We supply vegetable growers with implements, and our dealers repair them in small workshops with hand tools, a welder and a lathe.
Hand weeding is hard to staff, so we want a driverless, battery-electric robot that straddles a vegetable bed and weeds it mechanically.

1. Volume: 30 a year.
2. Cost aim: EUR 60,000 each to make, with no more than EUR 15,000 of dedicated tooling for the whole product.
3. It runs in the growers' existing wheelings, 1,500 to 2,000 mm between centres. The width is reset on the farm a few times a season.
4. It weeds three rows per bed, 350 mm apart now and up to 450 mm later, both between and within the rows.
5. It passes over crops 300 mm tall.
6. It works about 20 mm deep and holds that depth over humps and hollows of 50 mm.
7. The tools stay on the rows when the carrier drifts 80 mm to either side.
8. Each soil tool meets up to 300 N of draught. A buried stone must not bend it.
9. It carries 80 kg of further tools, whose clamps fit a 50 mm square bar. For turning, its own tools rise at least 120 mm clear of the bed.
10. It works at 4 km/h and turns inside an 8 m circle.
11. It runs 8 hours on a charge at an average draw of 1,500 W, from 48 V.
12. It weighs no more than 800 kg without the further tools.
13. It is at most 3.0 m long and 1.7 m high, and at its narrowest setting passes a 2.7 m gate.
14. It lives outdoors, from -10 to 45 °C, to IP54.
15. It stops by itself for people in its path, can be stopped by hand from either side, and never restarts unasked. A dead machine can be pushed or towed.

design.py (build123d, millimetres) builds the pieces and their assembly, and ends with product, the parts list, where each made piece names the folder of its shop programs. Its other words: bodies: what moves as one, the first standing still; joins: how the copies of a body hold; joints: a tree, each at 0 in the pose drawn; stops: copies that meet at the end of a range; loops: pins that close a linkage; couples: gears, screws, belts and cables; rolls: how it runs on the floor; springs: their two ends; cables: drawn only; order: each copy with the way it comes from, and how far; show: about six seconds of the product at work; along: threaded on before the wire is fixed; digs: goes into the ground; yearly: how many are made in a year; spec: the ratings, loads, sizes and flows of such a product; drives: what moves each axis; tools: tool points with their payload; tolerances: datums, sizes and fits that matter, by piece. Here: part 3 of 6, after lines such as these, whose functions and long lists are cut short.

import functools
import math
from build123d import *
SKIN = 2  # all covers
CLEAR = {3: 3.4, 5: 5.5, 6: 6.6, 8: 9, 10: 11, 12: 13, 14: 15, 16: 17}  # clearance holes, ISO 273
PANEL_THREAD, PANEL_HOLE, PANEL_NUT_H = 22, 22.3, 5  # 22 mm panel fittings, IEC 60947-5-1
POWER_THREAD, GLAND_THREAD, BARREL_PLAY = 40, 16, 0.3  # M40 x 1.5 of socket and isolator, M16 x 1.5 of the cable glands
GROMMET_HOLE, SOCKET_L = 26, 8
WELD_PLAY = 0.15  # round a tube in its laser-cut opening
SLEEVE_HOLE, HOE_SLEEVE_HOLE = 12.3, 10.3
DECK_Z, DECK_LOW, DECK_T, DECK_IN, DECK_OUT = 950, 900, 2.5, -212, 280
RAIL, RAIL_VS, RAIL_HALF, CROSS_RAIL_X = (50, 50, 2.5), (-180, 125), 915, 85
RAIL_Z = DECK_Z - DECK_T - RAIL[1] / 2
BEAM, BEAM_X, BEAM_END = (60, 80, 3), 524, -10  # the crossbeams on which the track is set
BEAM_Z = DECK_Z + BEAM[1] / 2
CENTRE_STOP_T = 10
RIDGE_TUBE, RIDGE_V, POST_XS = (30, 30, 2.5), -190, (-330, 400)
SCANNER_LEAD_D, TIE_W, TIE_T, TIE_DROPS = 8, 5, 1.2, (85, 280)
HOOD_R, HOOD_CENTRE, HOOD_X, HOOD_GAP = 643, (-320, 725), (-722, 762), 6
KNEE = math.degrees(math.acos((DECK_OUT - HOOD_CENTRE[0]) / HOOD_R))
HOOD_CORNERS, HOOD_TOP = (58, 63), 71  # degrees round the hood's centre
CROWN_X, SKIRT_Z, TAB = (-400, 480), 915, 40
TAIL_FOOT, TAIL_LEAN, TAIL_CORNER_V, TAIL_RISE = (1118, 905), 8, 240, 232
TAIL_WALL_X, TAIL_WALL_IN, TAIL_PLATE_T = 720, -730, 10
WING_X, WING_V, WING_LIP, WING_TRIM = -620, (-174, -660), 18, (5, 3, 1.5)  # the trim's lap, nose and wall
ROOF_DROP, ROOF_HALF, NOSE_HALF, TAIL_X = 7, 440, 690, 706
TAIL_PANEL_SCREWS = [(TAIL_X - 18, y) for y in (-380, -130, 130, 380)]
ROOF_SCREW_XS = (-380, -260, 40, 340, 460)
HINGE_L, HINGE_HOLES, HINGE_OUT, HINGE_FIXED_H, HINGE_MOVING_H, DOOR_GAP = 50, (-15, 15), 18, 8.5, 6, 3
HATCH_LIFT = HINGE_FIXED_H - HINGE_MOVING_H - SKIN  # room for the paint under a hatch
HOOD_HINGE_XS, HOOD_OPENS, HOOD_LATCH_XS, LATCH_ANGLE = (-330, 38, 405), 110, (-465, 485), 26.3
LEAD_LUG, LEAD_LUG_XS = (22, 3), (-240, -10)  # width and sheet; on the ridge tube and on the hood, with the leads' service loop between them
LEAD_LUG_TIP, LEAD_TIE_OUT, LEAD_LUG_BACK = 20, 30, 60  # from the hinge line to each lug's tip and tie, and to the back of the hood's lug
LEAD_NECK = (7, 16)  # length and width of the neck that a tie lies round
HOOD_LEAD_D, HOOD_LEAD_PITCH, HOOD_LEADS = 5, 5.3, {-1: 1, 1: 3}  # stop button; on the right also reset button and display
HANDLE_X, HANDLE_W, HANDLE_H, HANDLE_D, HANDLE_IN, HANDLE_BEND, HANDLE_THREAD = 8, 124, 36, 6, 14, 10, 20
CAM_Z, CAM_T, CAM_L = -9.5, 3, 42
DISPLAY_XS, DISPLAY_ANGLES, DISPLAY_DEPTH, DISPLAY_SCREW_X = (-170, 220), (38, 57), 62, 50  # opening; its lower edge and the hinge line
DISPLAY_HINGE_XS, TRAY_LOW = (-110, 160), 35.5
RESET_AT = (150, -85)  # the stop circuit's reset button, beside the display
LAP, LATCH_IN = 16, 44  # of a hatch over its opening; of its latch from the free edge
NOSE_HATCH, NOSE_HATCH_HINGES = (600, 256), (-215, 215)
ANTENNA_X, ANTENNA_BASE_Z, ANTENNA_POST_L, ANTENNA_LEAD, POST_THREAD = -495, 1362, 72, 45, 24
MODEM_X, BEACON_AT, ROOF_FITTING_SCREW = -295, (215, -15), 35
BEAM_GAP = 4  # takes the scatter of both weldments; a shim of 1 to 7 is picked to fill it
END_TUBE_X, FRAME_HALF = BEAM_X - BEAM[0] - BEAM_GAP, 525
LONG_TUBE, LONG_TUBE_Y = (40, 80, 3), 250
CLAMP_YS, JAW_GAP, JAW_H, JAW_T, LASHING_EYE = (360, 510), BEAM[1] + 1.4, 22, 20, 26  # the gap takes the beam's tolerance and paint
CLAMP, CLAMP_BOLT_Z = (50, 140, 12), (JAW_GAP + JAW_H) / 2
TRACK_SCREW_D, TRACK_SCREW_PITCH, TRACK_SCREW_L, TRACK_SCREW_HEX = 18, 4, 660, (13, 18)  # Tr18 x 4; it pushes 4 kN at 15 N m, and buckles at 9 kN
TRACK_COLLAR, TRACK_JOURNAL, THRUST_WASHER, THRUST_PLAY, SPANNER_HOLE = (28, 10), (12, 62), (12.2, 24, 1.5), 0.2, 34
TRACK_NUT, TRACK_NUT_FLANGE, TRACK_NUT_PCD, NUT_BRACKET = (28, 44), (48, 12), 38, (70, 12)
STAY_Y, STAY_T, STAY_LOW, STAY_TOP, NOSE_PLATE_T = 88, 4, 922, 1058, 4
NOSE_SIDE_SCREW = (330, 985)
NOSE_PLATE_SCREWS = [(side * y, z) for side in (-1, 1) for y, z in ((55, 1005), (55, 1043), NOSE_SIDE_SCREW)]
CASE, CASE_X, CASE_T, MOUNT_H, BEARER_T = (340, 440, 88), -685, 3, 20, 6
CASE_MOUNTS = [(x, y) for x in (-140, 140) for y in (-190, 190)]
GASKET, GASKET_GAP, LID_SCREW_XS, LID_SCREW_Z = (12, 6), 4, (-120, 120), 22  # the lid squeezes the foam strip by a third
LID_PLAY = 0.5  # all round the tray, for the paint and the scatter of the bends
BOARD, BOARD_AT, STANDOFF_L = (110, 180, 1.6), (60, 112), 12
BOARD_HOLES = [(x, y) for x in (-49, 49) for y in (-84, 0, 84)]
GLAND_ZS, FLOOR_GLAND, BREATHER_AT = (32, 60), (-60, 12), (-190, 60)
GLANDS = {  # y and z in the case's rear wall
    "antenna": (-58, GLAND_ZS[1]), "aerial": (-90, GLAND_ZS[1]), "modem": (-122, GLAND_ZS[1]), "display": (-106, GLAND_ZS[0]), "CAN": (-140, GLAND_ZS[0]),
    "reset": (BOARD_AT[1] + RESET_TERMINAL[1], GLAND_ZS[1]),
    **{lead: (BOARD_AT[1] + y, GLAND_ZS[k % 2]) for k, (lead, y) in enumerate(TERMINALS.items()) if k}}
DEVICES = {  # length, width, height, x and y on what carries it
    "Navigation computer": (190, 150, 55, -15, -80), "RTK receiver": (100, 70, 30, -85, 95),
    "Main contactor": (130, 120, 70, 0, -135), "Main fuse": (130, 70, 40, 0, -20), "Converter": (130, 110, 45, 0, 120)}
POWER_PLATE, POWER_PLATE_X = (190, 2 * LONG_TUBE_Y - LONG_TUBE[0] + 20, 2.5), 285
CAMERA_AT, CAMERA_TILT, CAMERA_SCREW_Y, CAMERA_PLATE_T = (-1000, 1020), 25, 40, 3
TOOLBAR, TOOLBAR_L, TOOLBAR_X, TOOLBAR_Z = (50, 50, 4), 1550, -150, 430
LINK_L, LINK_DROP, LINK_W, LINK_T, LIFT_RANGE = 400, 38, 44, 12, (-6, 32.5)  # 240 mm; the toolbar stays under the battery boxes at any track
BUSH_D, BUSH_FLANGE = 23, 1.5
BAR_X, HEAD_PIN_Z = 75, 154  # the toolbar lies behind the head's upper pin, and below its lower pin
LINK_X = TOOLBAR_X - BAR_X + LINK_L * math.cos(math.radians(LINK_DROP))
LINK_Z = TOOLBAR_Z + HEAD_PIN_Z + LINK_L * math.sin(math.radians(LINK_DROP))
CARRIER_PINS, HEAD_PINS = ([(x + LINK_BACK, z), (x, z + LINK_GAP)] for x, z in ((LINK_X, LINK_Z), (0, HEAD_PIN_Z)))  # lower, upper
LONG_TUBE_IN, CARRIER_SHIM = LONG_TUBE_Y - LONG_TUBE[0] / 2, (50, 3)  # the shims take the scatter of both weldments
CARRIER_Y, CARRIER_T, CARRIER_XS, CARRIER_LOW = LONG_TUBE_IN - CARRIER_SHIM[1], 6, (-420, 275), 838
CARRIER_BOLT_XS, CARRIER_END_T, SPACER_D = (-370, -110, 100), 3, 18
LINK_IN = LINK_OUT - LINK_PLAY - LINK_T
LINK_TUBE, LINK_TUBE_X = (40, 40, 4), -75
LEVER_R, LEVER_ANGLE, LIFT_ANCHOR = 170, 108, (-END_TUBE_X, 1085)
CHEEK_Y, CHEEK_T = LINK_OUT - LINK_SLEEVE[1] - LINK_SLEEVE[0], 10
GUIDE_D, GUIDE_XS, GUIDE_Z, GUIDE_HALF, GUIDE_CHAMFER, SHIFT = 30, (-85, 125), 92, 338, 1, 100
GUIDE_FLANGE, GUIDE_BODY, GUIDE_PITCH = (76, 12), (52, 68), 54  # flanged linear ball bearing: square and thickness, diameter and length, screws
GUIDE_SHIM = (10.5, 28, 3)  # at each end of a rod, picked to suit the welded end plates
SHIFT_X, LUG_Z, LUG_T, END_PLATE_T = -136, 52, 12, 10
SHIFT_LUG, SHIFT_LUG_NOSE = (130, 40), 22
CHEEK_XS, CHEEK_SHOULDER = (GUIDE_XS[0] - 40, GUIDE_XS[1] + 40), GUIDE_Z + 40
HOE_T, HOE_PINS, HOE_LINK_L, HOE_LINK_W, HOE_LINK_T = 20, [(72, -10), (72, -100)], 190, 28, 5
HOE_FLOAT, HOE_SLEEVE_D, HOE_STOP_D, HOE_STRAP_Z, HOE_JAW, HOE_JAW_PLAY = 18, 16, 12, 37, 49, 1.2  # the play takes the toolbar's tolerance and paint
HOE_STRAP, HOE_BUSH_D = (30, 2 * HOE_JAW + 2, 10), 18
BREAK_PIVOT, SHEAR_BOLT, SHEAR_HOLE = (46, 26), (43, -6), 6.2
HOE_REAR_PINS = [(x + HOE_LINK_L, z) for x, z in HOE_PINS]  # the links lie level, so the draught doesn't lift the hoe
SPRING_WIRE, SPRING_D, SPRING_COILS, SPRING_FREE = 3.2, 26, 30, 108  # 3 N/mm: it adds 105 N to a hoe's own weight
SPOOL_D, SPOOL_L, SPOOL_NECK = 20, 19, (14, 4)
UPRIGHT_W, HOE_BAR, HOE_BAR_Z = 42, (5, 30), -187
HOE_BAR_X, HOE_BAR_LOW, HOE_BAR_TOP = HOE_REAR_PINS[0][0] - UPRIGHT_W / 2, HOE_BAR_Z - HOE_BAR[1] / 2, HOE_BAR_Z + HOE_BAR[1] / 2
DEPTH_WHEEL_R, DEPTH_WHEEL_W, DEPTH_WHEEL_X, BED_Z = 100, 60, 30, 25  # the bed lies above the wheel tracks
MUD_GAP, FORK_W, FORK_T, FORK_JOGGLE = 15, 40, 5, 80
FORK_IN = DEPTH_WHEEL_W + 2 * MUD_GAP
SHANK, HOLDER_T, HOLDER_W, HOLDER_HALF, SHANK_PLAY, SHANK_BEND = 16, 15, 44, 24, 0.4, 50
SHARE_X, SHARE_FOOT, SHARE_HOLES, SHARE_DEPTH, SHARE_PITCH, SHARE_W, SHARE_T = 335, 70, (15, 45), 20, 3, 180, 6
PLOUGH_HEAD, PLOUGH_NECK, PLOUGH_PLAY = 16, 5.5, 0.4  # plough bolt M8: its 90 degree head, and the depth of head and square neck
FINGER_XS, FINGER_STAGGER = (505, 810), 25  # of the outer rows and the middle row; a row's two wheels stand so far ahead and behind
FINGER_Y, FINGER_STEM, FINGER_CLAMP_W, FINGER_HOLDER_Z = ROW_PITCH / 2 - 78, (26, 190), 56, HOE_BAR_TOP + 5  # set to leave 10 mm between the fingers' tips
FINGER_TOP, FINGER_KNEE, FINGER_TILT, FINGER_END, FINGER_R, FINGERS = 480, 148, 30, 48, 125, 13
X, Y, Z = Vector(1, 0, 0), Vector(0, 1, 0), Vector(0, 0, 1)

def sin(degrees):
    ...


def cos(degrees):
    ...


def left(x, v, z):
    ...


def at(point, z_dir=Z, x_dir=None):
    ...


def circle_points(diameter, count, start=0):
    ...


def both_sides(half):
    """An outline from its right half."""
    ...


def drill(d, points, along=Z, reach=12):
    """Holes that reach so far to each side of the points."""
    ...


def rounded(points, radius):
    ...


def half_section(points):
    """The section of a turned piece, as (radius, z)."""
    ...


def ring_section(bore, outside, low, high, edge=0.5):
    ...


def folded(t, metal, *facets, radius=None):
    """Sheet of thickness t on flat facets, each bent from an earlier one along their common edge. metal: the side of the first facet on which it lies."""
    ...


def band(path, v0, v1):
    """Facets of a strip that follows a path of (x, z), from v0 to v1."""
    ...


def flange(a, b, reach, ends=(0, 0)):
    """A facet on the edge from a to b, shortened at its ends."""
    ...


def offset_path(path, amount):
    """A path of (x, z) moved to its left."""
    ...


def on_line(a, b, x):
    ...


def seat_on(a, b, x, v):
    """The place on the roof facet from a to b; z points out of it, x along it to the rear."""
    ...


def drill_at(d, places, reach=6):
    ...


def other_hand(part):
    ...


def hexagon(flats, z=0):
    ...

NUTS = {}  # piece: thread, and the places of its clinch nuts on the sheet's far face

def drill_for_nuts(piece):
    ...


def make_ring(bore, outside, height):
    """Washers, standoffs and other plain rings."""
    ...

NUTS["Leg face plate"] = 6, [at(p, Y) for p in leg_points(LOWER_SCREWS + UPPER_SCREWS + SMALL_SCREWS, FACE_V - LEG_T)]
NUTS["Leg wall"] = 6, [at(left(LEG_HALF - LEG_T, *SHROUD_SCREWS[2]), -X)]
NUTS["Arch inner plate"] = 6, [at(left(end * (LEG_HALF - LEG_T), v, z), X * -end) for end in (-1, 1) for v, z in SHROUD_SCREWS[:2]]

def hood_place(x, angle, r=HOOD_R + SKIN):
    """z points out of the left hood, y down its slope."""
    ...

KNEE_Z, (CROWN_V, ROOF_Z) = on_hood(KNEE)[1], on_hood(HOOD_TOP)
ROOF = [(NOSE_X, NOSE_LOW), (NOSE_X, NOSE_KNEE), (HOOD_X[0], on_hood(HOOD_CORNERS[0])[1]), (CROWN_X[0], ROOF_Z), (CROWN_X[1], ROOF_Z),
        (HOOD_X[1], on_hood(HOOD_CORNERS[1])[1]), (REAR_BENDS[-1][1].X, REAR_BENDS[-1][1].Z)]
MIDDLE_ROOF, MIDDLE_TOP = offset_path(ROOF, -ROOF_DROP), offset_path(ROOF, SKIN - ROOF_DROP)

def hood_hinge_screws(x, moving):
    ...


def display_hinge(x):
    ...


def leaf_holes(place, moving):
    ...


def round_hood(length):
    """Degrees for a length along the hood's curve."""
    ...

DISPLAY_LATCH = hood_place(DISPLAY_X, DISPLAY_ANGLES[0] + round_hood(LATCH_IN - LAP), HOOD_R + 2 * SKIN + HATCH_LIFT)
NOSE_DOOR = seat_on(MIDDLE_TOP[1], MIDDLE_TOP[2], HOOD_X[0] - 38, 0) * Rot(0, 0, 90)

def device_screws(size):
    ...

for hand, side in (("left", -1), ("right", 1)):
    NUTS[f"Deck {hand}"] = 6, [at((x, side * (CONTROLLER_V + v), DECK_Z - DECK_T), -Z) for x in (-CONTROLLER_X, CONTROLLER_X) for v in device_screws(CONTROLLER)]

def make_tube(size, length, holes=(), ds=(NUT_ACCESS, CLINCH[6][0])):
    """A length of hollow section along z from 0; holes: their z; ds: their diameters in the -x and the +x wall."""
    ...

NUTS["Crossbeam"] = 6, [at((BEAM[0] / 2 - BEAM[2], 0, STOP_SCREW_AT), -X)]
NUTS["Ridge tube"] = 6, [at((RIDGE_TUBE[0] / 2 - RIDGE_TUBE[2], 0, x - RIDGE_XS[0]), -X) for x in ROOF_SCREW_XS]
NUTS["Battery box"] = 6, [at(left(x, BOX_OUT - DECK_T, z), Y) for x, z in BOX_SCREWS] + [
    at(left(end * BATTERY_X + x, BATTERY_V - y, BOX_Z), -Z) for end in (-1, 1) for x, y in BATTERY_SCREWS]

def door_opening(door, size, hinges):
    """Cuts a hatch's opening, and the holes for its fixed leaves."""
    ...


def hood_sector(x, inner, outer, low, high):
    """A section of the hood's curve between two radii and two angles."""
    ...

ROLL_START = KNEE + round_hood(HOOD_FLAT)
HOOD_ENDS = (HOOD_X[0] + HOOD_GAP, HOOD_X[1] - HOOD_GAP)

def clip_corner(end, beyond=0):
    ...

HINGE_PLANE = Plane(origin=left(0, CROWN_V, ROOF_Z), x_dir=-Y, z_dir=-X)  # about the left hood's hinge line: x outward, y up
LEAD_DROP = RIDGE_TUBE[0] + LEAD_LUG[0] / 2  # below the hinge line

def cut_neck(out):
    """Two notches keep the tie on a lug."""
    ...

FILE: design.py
def make_ridge_lug():
    """Welded under the ridge tube; it holds the fixed end of the service loop of a hood's leads."""
    (width, t), root = LEAD_LUG, RIDGE_V - RIDGE_TUBE[0] / 2 - CROWN_V
    with BuildPart() as lug:
        with BuildSketch(HINGE_PLANE):
            with Locations((root, -LEAD_DROP)):
                RectangleRounded(-root - LEAD_LUG_TIP, width, 2, align=(Align.MIN, Align.CENTER))
        extrude(amount=t / 2, both=True)
        cut_neck(-1)
    return lug.part


def make_hood_lug():
    """Welded under the hood; it holds the moving end of that loop."""
    (width, t), stem = LEAD_LUG, LEAD_LUG_BACK - LEAD_LUG[0]
    top, low = width / 2 - LEAD_DROP, -width / 2 - LEAD_DROP
    with BuildPart() as lug:
        with BuildSketch(HINGE_PLANE):
            add(rounded([(LEAD_LUG_TIP, top), (LEAD_LUG_TIP, low), (LEAD_LUG_BACK, low), (LEAD_LUG_BACK, 0), (stem, 0), (stem, top)], 2))
            with Locations((HOOD_CENTRE[0] - CROWN_V, HOOD_CENTRE[1] - ROOF_Z)):
                Circle(HOOD_R, mode=Mode.INTERSECT)
        extrude(amount=t / 2, both=True)
        cut_neck(1)
    return lug.part


def make_hood_cable_tie(leads):
    """Round a lug's neck, and the leads that lie side by side on its +y face."""
    t, neck, half = LEAD_LUG[1], LEAD_NECK[1] / 2, leads * HOOD_LEAD_PITCH / 2
    with BuildSketch() as inside:
        Polygon(*both_sides([(neck, -t / 2), (neck, t / 2), (half, t / 2 + HOOD_LEAD_PITCH)]), align=None)
    with BuildPart() as tie:
        with BuildSketch():
            offset(inside.sketch, TIE_T)
            add(inside.sketch, mode=Mode.SUBTRACT)
        extrude(amount=TIE_W / 2, both=True)
        with Locations((0, -(t + TIE_T) / 2, 0)):
            Box(6, 6, TIE_W + 2, align=(Align.CENTER, Align.MAX, Align.CENTER))
    return tie.part


def make_hood_trim(end):
    """Edge trim, pushed onto the hood's curved edge and its clipped corner."""
    out = 2 * end - 1
    with BuildPart() as trim:
        extrude(hood_sector(HOOD_ENDS[end] + out * 2.5, HOOD_R - 2, HOOD_R + SKIN + 2.5, ROLL_START, HOOD_TOP - 0.6), 400, dir=X * -out)
        clip_corner(end, 2.5)
        for lap, inner, outer in ((8, HOOD_R - 9, HOOD_R + 9), (0, HOOD_R, HOOD_R + SKIN)):
            with BuildPart(mode=Mode.SUBTRACT):
                extrude(hood_sector(HOOD_ENDS[end] - out * lap, inner, outer, KNEE, HOOD_TOP), 500, dir=X * -out)
                clip_corner(end, -lap)
    return trim.part


def make_display_hatch():
    low, high = DISPLAY_ANGLES[0] - round_hood(LAP), DISPLAY_ANGLES[1] - round_hood(DOOR_GAP)
    with BuildPart() as hatch:
        extrude(hood_sector(DISPLAY_XS[0] - LAP, HOOD_R + SKIN + HATCH_LIFT, HOOD_R + 2 * SKIN + HATCH_LIFT, low, high), DISPLAY_XS[1] - DISPLAY_XS[0] + 2 * LAP, dir=X)
        drill_at(PANEL_HOLE, [DISPLAY_LATCH])
        drill_at(CLEAR[5], [hole for x in DISPLAY_HINGE_XS for hole in leaf_holes(display_hinge(x)[1], True)])
    return other_hand(hatch.part)


def make_display_tray():
    half_x, half_angle = (DISPLAY_XS[1] - DISPLAY_XS[0]) / 2 + 2, (DISPLAY_ANGLES[1] - TRAY_LOW) / 2
    half_y = HOOD_R * sin(half_angle)
    rim = lambda y: math.sqrt(HOOD_R ** 2 - y ** 2) - HOOD_R + DISPLAY_DEPTH
    floor = [Vector(x, y, 0) for x, y in both_sides([(half_x, -half_y), (half_x, half_y)])]
    ys = [half_y * k / 3 for k in range(-3, 4)]
    ends = [[(x, ys[-1], 0), (x, ys[0], 0)] + [(x, y, rim(y)) for y in ys] for x in (-half_x, half_x)]
    with BuildPart() as tray:
        add(folded(SKIN, -Z, floor, *ends))
        drill(CLEAR[5], [(x, 0, 0) for x in (-DISPLAY_SCREW_X, DISPLAY_SCREW_X)])
        drill(16, [(0, 0, 0)])
        drill(PANEL_HOLE, [RESET_AT])
    return tray.part


def make_display():
    with BuildPart() as display:
        with BuildSketch():
            RectangleRounded(210, 130, 18)
        extrude(amount=30)
        with Locations((-22, 0, 30)):
            Box(130, 95, 4, mode=Mode.SUBTRACT)
        with Locations((76, -35, 30)):
            Cylinder(13, 20)
        drill(5, [(x, 0, 0) for x in (-DISPLAY_SCREW_X, DISPLAY_SCREW_X)], reach=10)
    return display.part


def make_hood_handle():
    half = HANDLE_W / 2
    with BuildPart() as handle:
        with BuildLine():
            FilletPolyline((-half, 0, -HANDLE_IN), (-half, 0, HANDLE_H), (half, 0, HANDLE_H), (half, 0, -HANDLE_IN), radius=HANDLE_BEND)
        with BuildSketch(Plane.XY.offset(-HANDLE_IN)):
            with Locations((-half, 0)):
                Circle(HANDLE_D / 2)
        sweep()
    return handle.part


def make_latch_keeper():
    """Its upright lies between the hood and the latch's cam."""
    tip = (hood_place(0, LATCH_ANGLE) * Pos(0, 24, CAM_Z)).position
    root_v = -tip.Y + (tip.Z - DECK_Z - DECK_T) * sin(LATCH_ANGLE) / cos(LATCH_ANGLE)
    path = [left(0, root_v - 36, DECK_Z + DECK_T), left(0, root_v, DECK_Z + DECK_T), tip]
    with BuildPart() as keeper:
        add(folded(DECK_T, -Z, *[flange(a - X * 20, b - X * 20, X * 40) for a, b in zip(path, path[1:])]))
    return keeper.part


def make_latch_body():
    r = PANEL_THREAD / 2
    with BuildPart() as body:
        revolve(half_section([(5.05, CAM_Z + 0.3), (r, CAM_Z + 0.3), (r, 0), (15, 0), (13, 12), (5.05, 12)]), Axis.Z)
    return body.part


def make_latch_handle():
    with BuildPart() as handle:
        revolve(half_section([(0, CAM_Z), (5, CAM_Z), (5, 12.1), (10, 12.1), (8, 34), (0, 34)]), Axis.Z)
        with BuildSketch(Plane.XY.offset(28)):
            SlotOverall(76, 15, rotation=90)
        extrude(amount=13)
        with Locations((0, 0, CAM_Z)):
            Box(7, 7, CAM_T - 0.2, align=(Align.CENTER, Align.CENTER, Align.MAX))
        drill(5, [(0, 0, CAM_Z - CAM_T)], reach=12)
    return handle.part


def make_latch_cam(nose):
    with BuildPart() as cam:
        with BuildSketch(Plane.XY.offset(CAM_Z)):
            with Locations((0, CAM_L / 2 - 5)):
                RectangleRounded(20, CAM_L + 10, 4)
            Rectangle(7.1, 7.1, mode=Mode.SUBTRACT)
        extrude(amount=-CAM_T)
        if nose:
            with Locations((0, CAM_L - 7, CAM_Z)):
                Box(12, 10, nose, align=(Align.CENTER, Align.CENTER, Align.MIN))
    return cam.part


def make_hinge_leaf(moving):
    """The pin lies along x. The fixed leaf carries it, and a stop at a right angle."""
    way, low = (1, -HINGE_MOVING_H) if moving else (-1, -HINGE_FIXED_H)
    knuckles = [(-17.6, 14.8), (17.6, 14.8)] if moving else [(0, 20)]
    with BuildPart() as leaf:
        with BuildSketch(Plane.XY.offset(low)):
            with Locations((0, way * 18)):
                RectangleRounded(HINGE_L, 24, 2)
        extrude(amount=7)
        for x, length in knuckles:
            with Locations((x, 0, 0)):
                Cylinder(5.5, length, rotation=(0, 90, 0))
                with Locations((0, way * 4.5, low + 4.5)):
                    Box(length, 7, 5)
        if moving:
            drill(5.1, [(0, 0, 0)], X, HINGE_L)
        else:
            Cylinder(2.5, HINGE_L, rotation=(0, 90, 0))
            with Locations((0, -5, 4.5)):
                Box(16, 8, 13)
        drill_at(5, leaf_holes(Location(), moving), 7)
    return leaf.part


def make_hood_hinge_leaf(moving):
    """The pin lies along x, and the leaf under z = 0."""
    way, top = (1, -0.15) if moving else (-1, 0)
    knuckles = [(-17.6, 14.8), (17.6, 14.8)] if moving else [(0, 20)]
    with BuildPart() as leaf:
        with BuildSketch(Plane.XY.offset(top)):
            with Locations((0, way * HINGE_OUT)):
                RectangleRounded(HINGE_L, 24, 2)
        extrude(amount=-7)
        for x, length in knuckles:
            with Locations((x, 0, 0)):
                Cylinder(5.5, length, rotation=(0, 90, 0))
                with Locations((0, way * 5, -3)):
                    Box(length, 8, 4)
        if moving:
            drill(5.1, [(0, 0, 0)], X, HINGE_L)
        else:
            Cylinder(2.5, HINGE_L, rotation=(0, 90, 0))
        drill(5, [(x, way * HINGE_OUT, 0) for x in HINGE_HOLES])
    return leaf.part


def make_ridge_strip_left():
    with BuildPart() as strip:
        with BuildSketch(Plane.XY.offset(ROOF_Z)):
            with Locations((CROWN_X[0] + TAB + 1, HOOD_GAP - CROWN_V)):
                Rectangle(CROWN_X[1] - CROWN_X[0] - 2 * TAB - 2, CROWN_V - HOOD_GAP - DECK_IN, align=(Align.MIN, Align.MIN))
        extrude(amount=SKIN)
        drill(CLEAR[6], [left(x, RIDGE_V, ROOF_Z) for x in ROOF_SCREW_XS[1:-1]])
        drill_at(CLEAR[5], [screw for x in HOOD_HINGE_XS for screw in hood_hinge_screws(x, False)])
    return strip.part


def make_ridge_strip_right():
    return other_hand(make_ridge_strip_left())


ROOF_TOP = offset_path(ROOF, SKIN)
WING_PATH = [on_line(ROOF_TOP[2], ROOF_TOP[3], WING_X), ROOF_TOP[3], ROOF_TOP[4], on_line(ROOF_TOP[4], ROOF_TOP[5], TAIL_WALL_X + SKIN + 1)]


def make_roof_wing_left():
    facets = band(WING_PATH, *WING_V)
    lip = flange(facets[2][1], facets[2][2], -Z * WING_LIP, (WING_V[0] - DECK_IN + 10, 0))
    with BuildPart() as wing:
        add(folded(SKIN, Z, facets[1], facets[0], facets[2], lip))
        drill(CLEAR[6], [left(x, RIDGE_V, ROOF_Z) for x in ROOF_SCREW_XS])
    return wing.part


def make_roof_wing_right():
    return other_hand(make_roof_wing_left())


def make_wing_trim():
    """Edging on the wing's rear slope; it lies along x, and y runs away from the wing's edge."""
    lap, nose, wall = WING_TRIM
    with BuildPart() as trim:
        with BuildSketch(Plane.YZ):
            Polygon((0, 0), (nose, 0), (nose, SKIN), (nose - wall, SKIN + wall), (-lap, SKIN + wall), (-lap, SKIN), (0, SKIN), align=None)
        extrude(amount=math.dist(*WING_PATH[2:]) / 2 - 2, both=True)
    return trim.part


def make_nose_skin():
    step, crown, tab = on_line(MIDDLE_ROOF[2], MIDDLE_ROOF[3], WING_X + 12), MIDDLE_ROOF[3], (CROWN_X[0] + TAB, MIDDLE_ROOF[3][1])
    face, slope = band(MIDDLE_ROOF[:3], -NOSE_HALF, NOSE_HALF)
    half = [(MIDDLE_ROOF[2], NOSE_HALF), (step, NOSE_HALF), (step, ROOF_HALF), (crown, ROOF_HALF)]
    top = [Vector(x, y, z) for (x, z), y in half] + [Vector(x, -y, z) for (x, z), y in half[::-1]]
    with BuildPart() as skin:
        add(folded(SKIN, Z, slope, face, top, *band([crown, tab], -ROOF_HALF, ROOF_HALF)))
        door_opening(NOSE_DOOR, NOSE_HATCH, NOSE_HATCH_HINGES)
        drill(CLEAR[6], [(MIDDLE_ROOF[0][0], y, z) for y, z in NOSE_PLATE_SCREWS], X)
        drill(CLEAR[6], [(ROOF_SCREW_XS[0], y, crown[1]) for y in (-LONG_TUBE_Y, LONG_TUBE_Y)])
        drill_at(84, [seat_on(MIDDLE_ROOF[2], MIDDLE_ROOF[3], ANTENNA_X + ANTENNA_LEAD / 2, 0)])
    return skin.part


ROOF_FITTINGS = [(MODEM_X, 0), BEACON_AT]


def make_roof_skin():
    z = MIDDLE_ROOF[3][1]
    path = [(CROWN_X[0] + TAB + 1, z), MIDDLE_ROOF[4], on_line(MIDDLE_ROOF[4], MIDDLE_ROOF[5], TAIL_X + 4)]
    with BuildPart() as skin:
        add(folded(SKIN, Z, *band(path, -ROOF_HALF, ROOF_HALF)))
        drill(CLEAR[6], [(x, y, z) for x in ROOF_SCREW_XS[1:] for y in (-LONG_TUBE_Y, LONG_TUBE_Y)])
        drill(CLEAR[5], [(x, y + side * ROOF_FITTING_SCREW, z) for x, y in ROOF_FITTINGS for side in (-1, 1)])
        drill(16, [(x, y, z) for x, y in ROOF_FITTINGS])
        drill_at(CLEAR[6], tail_panel_screws())
    return skin.part


def tail_panel_screws():
    return [seat_on(MIDDLE_ROOF[4], MIDDLE_ROOF[5], x, v) for x, v in TAIL_PANEL_SCREWS]


def make_tail_panel():
    path = [on_line(MIDDLE_ROOF[4], MIDDLE_ROOF[5], x) for x in (TAIL_X - 34, TAIL_X)] + [(TAIL_X, TAIL_FOOT[1]), (TAIL_X - 25, TAIL_FOOT[1])]
    with BuildPart() as panel:
        add(folded(SKIN, -Z, *band(path, -ROOF_HALF, ROOF_HALF)))
        drill_at(CLEAR[6], tail_panel_screws())
    return panel.part


def make_antenna_base():
    xs, half = (ANTENNA_X - 52, ANTENNA_X + 88), 50
    skin_z = lambda x: on_line(MIDDLE_TOP[2], MIDDLE_TOP[3], x)[1]
    top = [Vector(x, y, ANTENNA_BASE_Z) for x, y in ((xs[0], -half), (xs[0], half), (xs[1], half), (xs[1], -half))]
    sides = [[(xs[0] + 3, y, ANTENNA_BASE_Z), (xs[1], y, ANTENNA_BASE_Z), (xs[1], y, skin_z(xs[1])), (xs[0] + 3, y, skin_z(xs[0] + 3))] for y in (-half, half)]
    with BuildPart() as base:
        add(folded(SKIN, Z, top, flange(top[0], top[1], Z * (skin_z(xs[0]) - ANTENNA_BASE_Z), (3, 3)), *sides))
        drill(CLEAR[10], [(ANTENNA_X, 0, ANTENNA_BASE_Z)])
        drill(GROMMET_HOLE, [(ANTENNA_X + ANTENNA_LEAD, 0, ANTENNA_BASE_Z)])
    return base.part


STUD_D, STUD_PITCH, STUD_L = 15.875, 25.4 / 11, 20  # 5/8-11 UNC survey thread


def make_antenna_post():
    r, top = STUD_D / 2, ANTENNA_POST_L + STUD_L
    with BuildPart() as post:
        revolve(half_section([(0, 0), (21, 0), (22, 1), (22, ANTENNA_POST_L - 1), (21, ANTENNA_POST_L), (r, ANTENNA_POST_L), (r, top - 1.5), (r - 1.5, top), (0, top)]), Axis.Z)
        drill(10, [(0, 0, 0)], reach=POST_THREAD)
    return post.part


def make_antenna():
    with BuildPart() as antenna:
        revolve(half_section([(STUD_D / 2, 0), (26, 0), (62, 10), (80, 22), (82, 32), (0, 32), (0, STUD_L + 2), (STUD_D / 2, STUD_L + 2)]), Axis.Z)
    return antenna.part


def make_dome(r, low, straight, high):
    with BuildPart() as dome:
        with BuildSketch(Plane.XZ):
            with Locations((0, low)):
                Rectangle(r, high - low, align=(Align.MIN, Align.MIN))
            fillet(vertices().group_by(Axis.Y)[-1].sort_by(Axis.X)[-1], high - low - straight)
        revolve(axis=Axis.Z)
    return dome.part


def make_beacon_base():
    with BuildPart() as base:
        revolve(half_section([(0, 0), (66, 0), (66, 14), (56, 34), (0, 34)]), Axis.Z)
        drill(5, [(0, y, 0) for y in (-ROOF_FITTING_SCREW, ROOF_FITTING_SCREW)], reach=10)
    return base.part


def make_modem():
    with BuildPart() as modem:
        Box(100, 100, 90, align=(Align.CENTER, Align.CENTER, Align.MIN))
        fillet(edges().filter_by(Axis.Z), 8)
        drill(5, [(0, y, 0) for y in (-ROOF_FITTING_SCREW, ROOF_FITTING_SCREW)], reach=10)
    return modem.part


# ======== Middle frame and electronics

def make_frame_end_tube():
    return make_tube(BEAM, 2 * FRAME_HALF)


LONG_TUBE_HALF = END_TUBE_X - BEAM[0] / 2
SPACER_XS = (*CARRIER_BOLT_XS, 0)  # the last one bears the track screw


def make_frame_long_tube():
    return make_tube(LONG_TUBE, 2 * LONG_TUBE_HALF, [x + LONG_TUBE_HALF for x in SPACER_XS], (SPACER_D + 0.2,) * 2)


def make_tube_spacer():
    """Keeps a bolt from crushing the long tube."""
    return make_ring(CLEAR[12], SPACER_D, LONG_TUBE[0])


def make_clamp_bar(size, hole, spacing):
    with BuildPart() as bar:
        with BuildSketch():
            RectangleRounded(size[0], size[1], 6)
        extrude(amount=size[2])
        drill(hole, [(0, y, 0) for y in (-spacing, spacing)], reach=size[2])
    return bar.part


def make_track_clamp():
    return make_clamp_bar(CLAMP, CLEAR[10], CLAMP_BOLT_Z)


def make_track_lug():
    """A fork round the end tube, whose jaws guide the crossbeam and stop short of its face; x runs from the tube's middle to the beam. The eye is for lashing and lifting."""
    back, tip, half, eye = -BEAM[0] / 2 - 14, 1.5 * BEAM[0], JAW_GAP / 2 + JAW_H, LASHING_EYE / 2 + 14
    with BuildPart() as lug:
        with BuildSketch(Plane.XZ):
            add(rounded([(tip, half), (0, half), (back, half - 12), (back, -half - 2 * eye + 14), (back + 2 * eye, -half - 2 * eye + 14), (back + 2 * eye + 14, -half), (tip, -half)], 5))
            with Locations((-BEAM[0] / 2, 0)):
                RectangleRounded(3 * BEAM[0], JAW_GAP, 2 * BEAM[2] - 1, align=(Align.MIN, Align.CENTER), mode=Mode.SUBTRACT)
            with Locations((back + eye, 14 - half - eye)):
                Circle(LASHING_EYE / 2, mode=Mode.SUBTRACT)
        extrude(amount=JAW_T / 2, both=True)
        drill(10, [(tip, 0, z) for z in (-CLAMP_BOLT_Z, CLAMP_BOLT_Z)], X, 28)
    return lug.part


def make_track_shim():
    """Lies in the jaws of two lugs, between end tube and crossbeam, and its tab stands between them; y is up from the beam's middle."""
    play = 0.6
    tab, half, shoulder = (CLAMP_YS[1] - CLAMP_YS[0] - JAW_T) / 2 - play, FRAME_HALF - sum(CLAMP_YS) / 2, JAW_GAP / 2 - play
    with BuildPart() as shim:
        with BuildSketch():
            add(rounded(both_sides([(half, -JAW_GAP / 2), (half, shoulder), (tab, shoulder), (tab, JAW_GAP / 2 + JAW_H)]), 1))
        extrude(amount=BEAM_GAP)
    return shim.part


def make_track_screw():
    """z runs outward from the long tube's outer face; the thread isn't drawn."""
    journal, collar, r, face = TRACK_JOURNAL[0] / 2, TRACK_COLLAR[0] / 2, TRACK_SCREW_D / 2, THRUST_WASHER[2]
    with BuildPart() as screw:
        revolve(half_section([(0, -TRACK_JOURNAL[1]), (journal, -TRACK_JOURNAL[1]), (journal, face), (collar, face), (collar, face + TRACK_COLLAR[1]),
                              (r, face + TRACK_COLLAR[1]), (r, TRACK_SCREW_L - 1), (r - 1, TRACK_SCREW_L), (0, TRACK_SCREW_L)]), Axis.Z)
        extrude(hexagon(TRACK_SCREW_HEX[0], TRACK_SCREW_L), TRACK_SCREW_HEX[1])
    return screw.part


TRACK_NUT_SCREWS = circle_points(TRACK_NUT_PCD, 4, 45)


def make_track_nut():
    """Its flange stands on z = 0."""
    with BuildPart() as nut:
        for d, height in (TRACK_NUT, TRACK_NUT_FLANGE):
            Cylinder(d / 2, height, align=(Align.CENTER, Align.CENTER, Align.MIN))
        Hole(TRACK_SCREW_D / 2 + 0.1)
        drill(CLEAR[5], TRACK_NUT_SCREWS, reach=TRACK_NUT_FLANGE[1])
    return nut.part


def make_track_nut_bracket():
    """Welded to the inner deck rail's side, and rises through the deck; y is up from the screw's axis."""
    with BuildPart() as bracket:
        with BuildSketch():
            with Locations((0, RAIL_Z - RAIL[1] / 2 - BEAM_Z)):
                Rectangle(NUT_BRACKET[0], BEAM_Z - RAIL_Z + RAIL[1] / 2 + 30, align=(Align.CENTER, Align.MIN))
            fillet(vertices().group_by(Axis.Y)[-1], 18)
        extrude(amount=-NUT_BRACKET[1])
        Hole(TRACK_SCREW_D / 2 + 2)
        drill(5, TRACK_NUT_SCREWS, reach=NUT_BRACKET[1])
    return bracket.part


def make_centre_stop():
    with BuildPart() as stop:
        with BuildSketch():
            Polygon((0, -30), (50, -20), (50, 20), (0, 30), align=None)
        extrude(amount=CENTRE_STOP_T / 2, both=True)
    return stop.part


def make_nose_stay():
    """It forks round the crossbeam, and is welded to the end tube's top and bottom."""
    front, tube, beam = MIDDLE_ROOF[0][0] + NOSE_PLATE_T, -LONG_TUBE_HALF - 6, -BEAM_X - BEAM[0] / 2 - 22
    with BuildPart() as stay:
        with BuildSketch(Plane.XZ):
            Polygon((front, 975), (beam - 130, 975), (beam - 30, STAY_LOW), (tube, STAY_LOW), (tube, STAY_TOP), (front, STAY_TOP), align=None)
            with Locations((beam, BEAM_Z)):
                Rectangle(3 * BEAM[0], BEAM[1], align=(Align.MIN, Align.CENTER), mode=Mode.SUBTRACT)
            with Locations((beam, BEAM_Z)):
                RectangleRounded(tube - BEAM[0] + 12 - beam, BEAM[1] + 6, 3, align=(Align.MIN, Align.CENTER), mode=Mode.SUBTRACT)
            with Locations((beam - 200, (975 + STAY_TOP) / 2)):
                SlotOverall(240, 40, mode=Mode.SUBTRACT)
        extrude(amount=STAY_T / 2, both=True)
    return stay.part


NUTS["Nose plate"] = 6, [at((MIDDLE_ROOF[0][0] + NOSE_PLATE_T, y, z), X) for y, z in NOSE_PLATE_SCREWS]


def make_nose_plate():
    y, z = NOSE_SIDE_SCREW
    with BuildPart() as plate:
        with BuildSketch(Plane.YZ.offset(MIDDLE_ROOF[0][0])):
            add(rounded(both_sides([(y + 17, z - 17), (y + 17, z + 17), (STAY_Y + 12, z + 17), (STAY_Y + 12, STAY_TOP)]), 6))
        extrude(amount=NOSE_PLATE_T)
        drill_for_nuts("Nose plate")
    return plate.part


def make_case_bearer():
    return make_clamp_bar((36, 2 * CASE_MOUNTS[-1][1] + 36, BEARER_T), 6, CASE_MOUNTS[-1][1])


def make_camera_plate():
    return make_clamp_bar((50, 2 * STAY_Y - STAY_T, CAMERA_PLATE_T), CLEAR[5], CAMERA_SCREW_Y)


def make_camera():
    with BuildPart() as camera:
        Box(40, 150, 38, align=(Align.CENTER, Align.CENTER, Align.MAX))
        with Locations((0, -45, -38), (0, 45, -38)):
            Cylinder(13, 16)
        drill(5, [(0, y, 0) for y in (-CAMERA_SCREW_Y, CAMERA_SCREW_Y)], reach=10)
    return camera.part


def make_rubber_mount():
    with BuildPart() as mount:
        revolve(half_section([(0, -10), (3, -10), (3, 0), (12.5, 0), (12.5, MOUNT_H), (3, MOUNT_H), (3, MOUNT_H - 10), (0, MOUNT_H - 10)]), Axis.Z)
    return mount.part


def case_corners(grow=0):
    return [Vector(x * (CASE[0] / 2 + grow), y * (CASE[1] / 2 + grow), 0) for x, y in ((-1, -1), (1, -1), (1, 1), (-1, 1))]


CASE_DEVICES = ("Navigation computer", "RTK receiver")
POWER_DEVICES = ("Main contactor", "Main fuse", "Converter")


def under_feet(names):
    return [at((DEVICES[name][3] + x, DEVICES[name][4], 0), -Z) for name in names for x in device_screws(DEVICES[name])]


NUTS["Power plate"] = 6, under_feet(POWER_DEVICES)
NUTS["Case tray"] = 5, under_feet(CASE_DEVICES)
NUTS["Case side"] = 5, [at((x, CASE[1] / 2 - CASE_T, LID_SCREW_Z), -Y) for x in LID_SCREW_XS]
CASE_RIM, CASE_BEND = CASE[2] - GASKET_GAP, 4


def make_case_tray():
    floor = case_corners()
    with BuildPart() as tray:
        add(folded(CASE_T, Z, floor, *[flange(floor[k], floor[(k + 1) % 4], Z * CASE_RIM) for k in (1, 3)], radius=CASE_BEND))
        drill(CLEAR[6], CASE_MOUNTS)
        drill_for_nuts("Case tray")
        drill(4.2, [(BOARD_AT[0] + x, BOARD_AT[1] + y) for x, y in BOARD_HOLES])
        drill(GLAND_THREAD + BARREL_PLAY, [FLOOR_GLAND])
        drill(GLAND_THREAD + BARREL_PLAY, [(CASE[0] / 2, y, z) for y, z in (*GLANDS.values(), BREATHER_AT)], X)
    return tray.part


def make_case_side():
    """Seal-welded into the tray."""
    with BuildPart() as side:
        with BuildSketch(Plane.XZ.offset(-CASE[1] / 2)):
            with Locations((0, CASE_T)):
                Rectangle(CASE[0] - 2 * CASE_T, CASE_RIM - CASE_T, align=(Align.CENTER, Align.MIN))
            fillet(vertices().group_by(Axis.Y)[0], CASE_BEND)
        extrude(amount=CASE_T)
        drill_for_nuts("Case side")
    return side.part


def make_case_lid():
    top = [p + Z * CASE[2] for p in case_corners(LID_PLAY)]
    with BuildPart() as lid:
        add(folded(SKIN, Z, top, *[flange(top[k], top[(k + 1) % 4], Z * (-14 if k == 1 else 12 - CASE[2]), (3, 3)) for k in range(4)]))
        drill(CLEAR[5], [(x, y * CASE[1] / 2, LID_SCREW_Z) for x in LID_SCREW_XS for y in (-1, 1)], Y)
    return lid.part


def make_case_gasket():
    """Stuck into the lid, and drawn at its free thickness."""
    with BuildPart() as gasket:
        with BuildSketch(Plane.XY.offset(CASE[2])):
            Rectangle(CASE[0] - 1, CASE[1] - 1)
            Rectangle(CASE[0] - 1 - 2 * GASKET[0], CASE[1] - 1 - 2 * GASKET[0], mode=Mode.SUBTRACT)
        extrude(amount=-GASKET[1])
    return gasket.part


def make_stop_board():
    with BuildPart() as board:
        with BuildSketch():
            Rectangle(BOARD[0], BOARD[1])
        extrude(amount=BOARD[2])
        drill(3.2, BOARD_HOLES)
    return board.part


def make_power_plate():
    with BuildPart() as plate:
        with BuildSketch():
            RectangleRounded(POWER_PLATE[0], POWER_PLATE[1], 6)
        extrude(amount=POWER_PLATE[2])
        drill_for_nuts("Power plate")
    return plate.part


# ======== Tool carrier

def make_carrier_cheek():
    (front, back), top = CARRIER_XS, DECK_Z + LONG_TUBE[1] - 12
    with BuildPart() as cheek:
        with BuildSketch(Plane.XZ):
            add(rounded([(front, CARRIER_LOW), (LINK_X, CARRIER_LOW), (CARRIER_PINS[0][0] - 40, LINK_Z - 34), (back, LINK_Z - 34), (back, DECK_Z), (CARRIER_BOLT_XS[-1] + 40, top), (front, top)], 8))
            with Locations((-190, 905)):
                SlotOverall(300, 64, mode=Mode.SUBTRACT)
        extrude(amount=CARRIER_T / 2, both=True)
        drill(CLEAR[12], [(x, 0, BEAM_Z) for x in CARRIER_BOLT_XS], Y)
        drill(SLEEVE_HOLE, [(x, 0, z) for x, z in CARRIER_PINS], Y)
        drill(SPANNER_HOLE, [(0, 0, BEAM_Z)], Y)  # for the track screw's lock nut
    return cheek.part


def make_carrier_shim():
    """It drops over its bolt."""
    side, t = CARRIER_SHIM
    with BuildPart() as shim:
        with BuildSketch():
            RectangleRounded(side, side, 4)
            with Locations((0, -side / 2)):
                SlotCenterToCenter(side, CLEAR[12], rotation=90, mode=Mode.SUBTRACT)
        extrude(amount=t)
    return shim.part


def make_carrier_end():
    half, low, high = CARRIER_Y - CARRIER_T, CARRIER_LOW + 4, DECK_Z - 6
    face = [Vector(0, y, z) for y, z in both_sides([(half, low), (half, high)])]
    with BuildPart() as end:
        add(folded(CARRIER_END_T, X, face, *[flange((0, y, low), (0, y, high), X * 30) for y in (-half, half)]))
        with BuildSketch(Plane.YZ):
            with Locations((0, (low + high) / 2)):
                with GridLocations(100, 1, 3, 1):
                    RectangleRounded(88, 56, 5)
        extrude(amount=CARRIER_END_T, mode=Mode.SUBTRACT)
    return end.part


def make_link(length, width, thickness, hole):
    """It runs from the origin along -x."""
    with BuildPart() as link:
        with BuildSketch(Plane.XZ):
            with Locations((-length / 2, 0)):
                SlotCenterToCenter(length, width)
        extrude(amount=thickness / 2, both=True)
        drill(hole, [(0, 0, 0), (-length, 0, 0)], Y)
    return link.part


def make_lift_link():
    return make_link(LINK_L, LINK_W, LINK_T, BUSH_D)


def make_link_tube():
    return make_tube(LINK_TUBE, 2 * LINK_IN)


LEVER_PIN = (-LEVER_R * cos(LEVER_ANGLE), LEVER_R * sin(LEVER_ANGLE))

def make_lift_lever():
    x, z = LEVER_PIN
    with BuildPart() as lever:
        with BuildSketch(Plane.XZ):
            add(rounded([(LINK_TUBE_X - 36, -36), (LINK_TUBE_X + 44, -36), (x + 26, z - 8), (x + 4, z + 28), (x - 20, z + 14), (LINK_TUBE_X - 36, 36)], 12))
            with Locations((LINK_TUBE_X, 0)):
                RectangleRounded(LINK_TUBE[0] + 2 * WELD_PLAY, LINK_TUBE[1] + 2 * WELD_PLAY, 2 * LINK_TUBE[2], mode=Mode.SUBTRACT)
        extrude(amount=LUG_T / 2, both=True)
        drill(CLEAR[12], [(x, 0, z)], Y)
    return lever.part


def make_lift_anchor():
    low = DECK_Z + BEAM[1] - LIFT_ANCHOR[1]
    with BuildPart() as anchor:
        with BuildSketch(Plane.XZ):
            with Locations((0, low)):
                Rectangle(BEAM[0] - 12, 24 - low, align=(Align.CENTER, Align.MIN))
            fillet(vertices().group_by(Axis.Y)[-1], 18)
        extrude(amount=LUG_T / 2, both=True)
        drill(CLEAR[12], [(0, 0, 0)], Y)
    return anchor.part


GUIDE_SCREWS = [(x * GUIDE_PITCH / 2, y * GUIDE_PITCH / 2) for x in (-1, 1) for y in (-1, 1)]


def make_head_cheek():
    (front, back), top = CHEEK_XS, HEAD_PINS[1][1] + 24
    with BuildPart() as cheek:
        with BuildSketch(Plane.XZ):
            add(rounded([(front, LUG_Z), (back, LUG_Z), (back, HEAD_PIN_Z + 16), (20, top), (-26, top), (-60, CHEEK_SHOULDER), (front, CHEEK_SHOULDER)], 6))
            with Locations((sum(GUIDE_XS) / 2, GUIDE_Z + 20)):
                SlotOverall(100, 64, mode=Mode.SUBTRACT)
        extrude(amount=CHEEK_T / 2, both=True)
        drill(GUIDE_D + 6, [(x, 0, GUIDE_Z) for x in GUIDE_XS], Y)
        drill(8, [(x + a, 0, GUIDE_Z + b) for x in GUIDE_XS for a, b in GUIDE_SCREWS], Y)
        drill(SLEEVE_HOLE, [(x, 0, z) for x, z in HEAD_PINS], Y)
    return cheek.part


def make_guide_bush():
    """Its balls and wipers aren't drawn."""
    with BuildPart() as bush:
        with BuildSketch():
            RectangleRounded(GUIDE_FLANGE[0], GUIDE_FLANGE[0], 11)
        extrude(amount=GUIDE_FLANGE[1])
        Cylinder(GUIDE_BODY[0] / 2, GUIDE_BODY[1], align=(Align.CENTER, Align.CENTER, Align.MIN))
        Hole(GUIDE_D / 2 + 0.03)
        drill(CLEAR[8], GUIDE_SCREWS)
    return bush.part


def make_head_tube():
    return make_tube(LINK_TUBE, 2 * (CHEEK_Y - CHEEK_T))


def make_shift_lug():
    """Laps half of its plate's lower edge, and is welded along both sides: a 7 mm fillet on top, and one of 5 mm in the open corner below."""
    with BuildPart() as lug:
        with BuildSketch():
            with Locations((-SHIFT_LUG_NOSE, 0)):
                RectangleRounded(*SHIFT_LUG, 8, align=(Align.MIN, Align.CENTER))
        extrude(amount=-LUG_T)
        Hole(CLEAR[12] / 2)
    return lug.part


def make_toolbar():
    return make_tube(TOOLBAR, TOOLBAR_L)


def make_guide_end_plate():
    front, back = GUIDE_XS[0] - 24, GUIDE_XS[1] + 24
    with BuildPart() as plate:
        with BuildSketch(Plane.XZ):
            add(rounded([(BAR_X - 40, -40), (BAR_X + 40, -40), (back, GUIDE_Z - 10), (back, GUIDE_Z + 20), (front, GUIDE_Z + 20), (front, LUG_Z), (0, LUG_Z), (BAR_X - 40, 20)], 6))
            with Locations((BAR_X, 0)):
                RectangleRounded(TOOLBAR[0] + 2 * WELD_PLAY, TOOLBAR[1] + 2 * WELD_PLAY, 2 * TOOLBAR[2], mode=Mode.SUBTRACT)
        extrude(amount=END_PLATE_T / 2, both=True)
        drill(CLEAR[10], [(x, 0, GUIDE_Z) for x in GUIDE_XS], Y)
    return plate.part


GUIDE_L, GUIDE_THREAD = 2 * (GUIDE_HALF - GUIDE_SHIM[2]) - END_PLATE_T, 26


def make_guide_rod():
    with BuildPart() as rod:
        Cylinder(GUIDE_D / 2, GUIDE_L, align=(Align.CENTER, Align.CENTER, Align.MIN))
        chamfer(edges().filter_by(GeomType.CIRCLE), GUIDE_CHAMFER)
        drill(10, [(0, 0, 0), (0, 0, GUIDE_L)], reach=GUIDE_THREAD)
    return rod.part


# ======== Hoe unit

HOE_STOP_OFFSET = (HOE_LINK_W + HOE_STOP_D) / 2
HOE_STOP_Z = (HOE_PINS[0][1] + HOE_PINS[1][1]) / 2
HOE_STOP_X = HOE_PINS[0][0] + ((HOE_PINS[0][1] - HOE_STOP_Z) * cos(HOE_FLOAT) - HOE_STOP_OFFSET) / sin(HOE_FLOAT)
JAW_X = 2 - TOOLBAR[0] / 2  # the jaw stops short, so that the strap squeezes the toolbar


def drill_break_back():
    for d, (x, z) in ((HOE_SLEEVE_HOLE, BREAK_PIVOT), (SHEAR_HOLE, SHEAR_BOLT)):
        drill(d, [(x, 0, z)], Y)


def make_hoe_clamp():
    """Lies beside the hoe's head, and ahead of its links."""
    half = TOOLBAR[1] / 2
    with BuildPart() as clamp:
        with BuildSketch(Plane.XZ):
            add(rounded([(JAW_X, HOE_JAW), (52, HOE_JAW), (64, 37), (64, 16), (56, 6), (56, -30), (37, -HOE_JAW), (JAW_X, -HOE_JAW)], 5))
            with Locations((half, 0)):
                RectangleRounded(80, 2 * half + HOE_JAW_PLAY, 6, align=(Align.MAX, Align.CENTER), mode=Mode.SUBTRACT)
        extrude(amount=HOE_T / 2, both=True)
        drill_break_back()
        drill(10, [(JAW_X, 0, z) for z in (-HOE_STRAP_Z, HOE_STRAP_Z)], X, 24)
    return clamp.part


def make_hoe_head():
    """Carries the links' front pins and their stop."""
    front, back, low = TOOLBAR[0] / 2 + 4, HOE_PINS[0][0] + 22, HOE_PINS[1][1] - 21
    with BuildPart() as head:
        with BuildSketch(Plane.XZ):
            add(rounded([(front, 35), (front + 9, 44), (60, 44), (back, 8), (back, HOE_STOP_Z + 22), (HOE_STOP_X + 17, HOE_STOP_Z + 16), (HOE_STOP_X + 17, HOE_STOP_Z - 16),
                         (back, HOE_STOP_Z - 22), (back, low), (52, low), (front, -20)], 5))
        extrude(amount=HOE_T / 2, both=True)
        drill_break_back()
        drill(HOE_BUSH_D, [(x, 0, z) for x, z in HOE_PINS], Y)
        drill(HOE_STOP_D, [(HOE_STOP_X, 0, HOE_STOP_Z)], Y)
    return head.part


def make_hoe_strap():
    return make_clamp_bar(HOE_STRAP, CLEAR[10], HOE_STRAP_Z)


def make_hoe_link():
    return make_link(HOE_LINK_L, HOE_LINK_W, HOE_LINK_T, CLEAR[10])


def make_hoe_sleeve():
    with BuildPart() as sleeve:
        revolve(ring_section(1, HOE_SLEEVE_D - 0.08, -HOE_T / 2 - 0.5, HOE_T / 2 + 0.5, 0.4), Axis.Z)
        Hole(HOE_SLEEVE_HOLE / 2)
    return sleeve.part


def make_spring_spool():
    """With a washer it forms the groove for a spring's hook."""
    bore, r, neck, step = HOE_SLEEVE_HOLE / 2, SPOOL_D / 2, SPOOL_NECK[0] / 2, SPOOL_L - SPOOL_NECK[1]
    with BuildPart() as spool:
        revolve(half_section([(bore, 0), (r - 0.5, 0), (r, 0.5), (r, step), (neck, step), (neck, SPOOL_L), (bore, SPOOL_L)]), Axis.Z)
    return spool.part


SPRING_L = math.dist(HOE_PINS[1], HOE_REAR_PINS[0]) - SPOOL_D


def make_hoe_spring():
    """Tension spring; its coils and hooks are drawn as a tube."""
    return make_ring(SPRING_D - 2 * SPRING_WIRE, SPRING_D, SPRING_L)


def make_hoe_upright():
    x, top = HOE_REAR_PINS[0]
    with BuildPart() as upright:
        with BuildSketch(Plane.XZ):
            add(rounded([(x + a, z) for a, z in both_sides([(UPRIGHT_W / 2, HOE_BAR_LOW), (UPRIGHT_W / 2, top + UPRIGHT_W / 2)])], 8))
        extrude(amount=HOE_T / 2, both=True)
        drill(HOE_BUSH_D, [(x, 0, z) for x, z in HOE_REAR_PINS], Y)
    return upright.part


def make_hoe_bar(finger_x=FINGER_XS[1]):
    with BuildPart() as bar:
        with BuildSketch():
            Rectangle(*HOE_BAR)
        extrude(amount=finger_x + FINGER_STAGGER + FINGER_CLAMP_W / 2 - HOE_BAR_X)
    return bar.part


def make_outer_hoe_bar():
    """Short, to keep out of the rear tyre's sweep at the narrowest track."""
    return make_hoe_bar(FINGER_XS[0])


DEPTH_WHEEL_Z = BED_Z + DEPTH_WHEEL_R - TOOLBAR_Z
FORK_RISE = Vector(HOE_REAR_PINS[0][0] - DEPTH_WHEEL_X, 0, HOE_BAR_Z - DEPTH_WHEEL_Z)


def make_fork_leg():
    """x runs from the axle to the hoe's bar; it closes in only beyond the wheel."""
    bar, out, clear = HOE_T / 2 + HOE_BAR[0], FORK_IN / 2, DEPTH_WHEEL_R + MUD_GAP
    path = [Vector(x, y, -FORK_W / 2) for x, y in ((-FORK_W / 2, out), (clear, out), (clear + FORK_JOGGLE, bar), (round(FORK_RISE.length) + FORK_W / 2, bar))]
    with BuildPart() as leg:
        add(folded(FORK_T, Y, *[flange(a, b, Z * FORK_W) for a, b in zip(path, path[1:])]))
        drill(CLEAR[12], [(0, out, 0)], Y)
    return leg.part


def make_depth_wheel():
    half, r = DEPTH_WHEEL_W / 2, DEPTH_WHEEL_R
    side = [(10.05, half + 4), (20, half + 4), (24, 6), (62, 6), (66, half - 4), (r - 16, half), (r - 4, half - 9), (r, 8)]
    with BuildPart() as wheel:
        revolve(half_section(side + [(a, -z) for a, z in side[::-1]]), Axis.Z)
    return wheel.part


def make_axle_sleeve(bore, length, lip):
    """The fixed part of a bought wheel's bearing."""
    a = bore / 2
    with BuildPart() as sleeve:
        revolve(half_section([(a, 0), (13, 0), (13, lip), (10, lip), (10, length - lip), (13, length - lip), (13, length), (a, length)]), Axis.Z)
    return sleeve.part


def make_holder(stem=None):
    """The shank stands at the origin, against the wall opposite its set screw, which comes from +y."""
    with BuildPart() as holder:
        with BuildSketch():
            RectangleRounded(HOLDER_W, 2 * HOLDER_HALF, 6)
            if stem:
                RectangleRounded(*stem, 4, align=(Align.CENTER, Align.MAX))
            with Locations((0, SHANK_PLAY / 2)):
                Rectangle(SHANK + SHANK_PLAY, SHANK + SHANK_PLAY, mode=Mode.SUBTRACT)
        extrude(amount=HOLDER_T)
        drill(8, [(0, HOLDER_HALF, HOLDER_T / 2)], Y, HOLDER_HALF - 4)
    return holder.part


def make_share_holder():
    return make_holder()


def make_finger_holder():
    """Its stem slides through the finger clamp, which sets the fingers to the row."""
    return make_holder(FINGER_STEM)


FINGER_CLAMP_WALL = 15
FINGER_CLAMP_TOP = FINGER_HOLDER_Z + HOLDER_T + 1 + FINGER_CLAMP_WALL


def make_finger_clamp():
    """Welded between the hoe's bars; its set screw presses the holder's stem on the window's floor."""
    with BuildPart() as clamp:
        with BuildSketch(Plane.XZ):
            add(rounded(both_sides([(FINGER_CLAMP_W / 2, HOE_BAR_LOW), (FINGER_CLAMP_W / 2, FINGER_CLAMP_TOP)]), 6))
            with Locations((0, FINGER_HOLDER_Z)):
                Rectangle(FINGER_STEM[0] + 0.8, HOLDER_T + 1, align=(Align.CENTER, Align.MIN), mode=Mode.SUBTRACT)
        extrude(amount=HOE_T / 2, both=True)
        drill(8, [(0, 0, FINGER_CLAMP_TOP)], reach=FINGER_CLAMP_WALL + 1)
    return clamp.part


def make_shank(path):
    """Square bar that starts straight down."""
    with BuildPart() as shank:
        with BuildLine():
            FilletPolyline(*path, radius=SHANK_BEND)
        with BuildSketch(Plane.XY.offset(path[0][2])):
            Rectangle(SHANK, SHANK)
        sweep()
    return shank.part


SHARE_SHANK_L, SHARE_TOE = 350, SHANK_BEND + SHARE_FOOT
TOE = Rot(0, -SHARE_PITCH, 0) * Pos(-SHARE_TOE, 0, 0)  # the foot dips, so that only the share's edge bears


def make_share_shank():
    with BuildPart() as shank:
        add(make_shank([(0, 0, SHARE_SHANK_L), (0, 0, 0), tuple(TOE.position)]))
        drill_at(CLEAR[8], [TOE * Pos(x, 0, 0) for x in SHARE_HOLES], SHANK)
    return shank.part


FINGER_AXIS = Vector(0, -sin(FINGER_TILT), -cos(FINGER_TILT))
FINGER_HUB_L = 40


def make_finger_shank():
    with BuildPart() as shank:
        add(make_shank([(0, 0, FINGER_TOP - FINGER_KNEE), (0, 0, 0), tuple(FINGER_AXIS * FINGER_END)]))
        drill(8, [FINGER_AXIS * FINGER_END], FINGER_AXIS, 20)
    return shank.part


SHARE_OUTLINE = [(-62, 0), (78, -SHARE_W / 2), (104, -SHARE_W / 2), (66, -16), (66, 16), (104, SHARE_W / 2), (78, SHARE_W / 2)]
SHARE_BEVEL, SHARE_LAND = 25, 0.5


def share_outline():
    with BuildSketch() as outline:
        Polygon(*SHARE_OUTLINE, align=None)
        with Locations(*[(x, 0) for x in SHARE_HOLES]):
            Rectangle(8 + PLOUGH_PLAY, 8 + PLOUGH_PLAY, mode=Mode.SUBTRACT)
    return outline.sketch


def make_share():
    """A duckfoot; both leading edges are ground, and the bolts' heads lie flush in its sole."""
    sink = PLOUGH_HEAD + PLOUGH_PLAY
    with BuildPart() as share:
        extrude(share_outline(), SHARE_T)
        for a, b in ((SHARE_OUTLINE[0], SHARE_OUTLINE[1]), (SHARE_OUTLINE[-1], SHARE_OUTLINE[0])):
            inward = Z.cross(Vector(b) - Vector(a)).normalized()
            split(bisect_by=Plane((*a, SHARE_LAND), z_dir=Z * cos(SHARE_BEVEL) - inward * sin(SHARE_BEVEL)), keep=Keep.BOTTOM)
        with Locations(*[(x, 0, 0) for x in SHARE_HOLES]):
            Cone(sink / 2, 2, sink / 2 - 2, align=(Align.CENTER, Align.CENTER, Align.MIN), mode=Mode.SUBTRACT)
    return share.part


def make_finger_wheel():
    """z runs down its axle."""
    with BuildPart() as wheel:
        revolve(half_section([(10.05, 2.2), (22, 2.2), (26, 20), (66, 20), (66, 32), (22, 32), (22, FINGER_HUB_L - 2.2), (10.05, FINGER_HUB_L - 2.2)]), Axis.Z)
        with BuildSketch(Plane.XY.offset(22)):
            with PolarLocations(0, FINGERS):
                Polygon((60, -12), (FINGER_R, -4), (FINGER_R, 4), (60, 12), align=None)
        extrude(amount=8)
        with BuildSketch(Plane.XY.offset(32)):
            with PolarLocations(58, 8):
                Rectangle(4, 10)
        extrude(amount=20)
    return wheel.part


# ======== Where each copy stands, what it moves with, and the order of assembly

COPIES, BODIES, ORDER = {}, {"frame": []}, []
JOINS, JOINTS, STOPS, LOOPS, COUPLES, SPRINGS, DRIVES, WHEELS, CABLES = ([] for _ in range(9))
HERE, FLIP = Location(), Rot(180, 0, 0)
SIDES, ENDS = {-1: "left", 1: "right"}, {-1: "front", 1: "rear"}


def xyz(vector):
    return [round(c, 5) for c in vector]
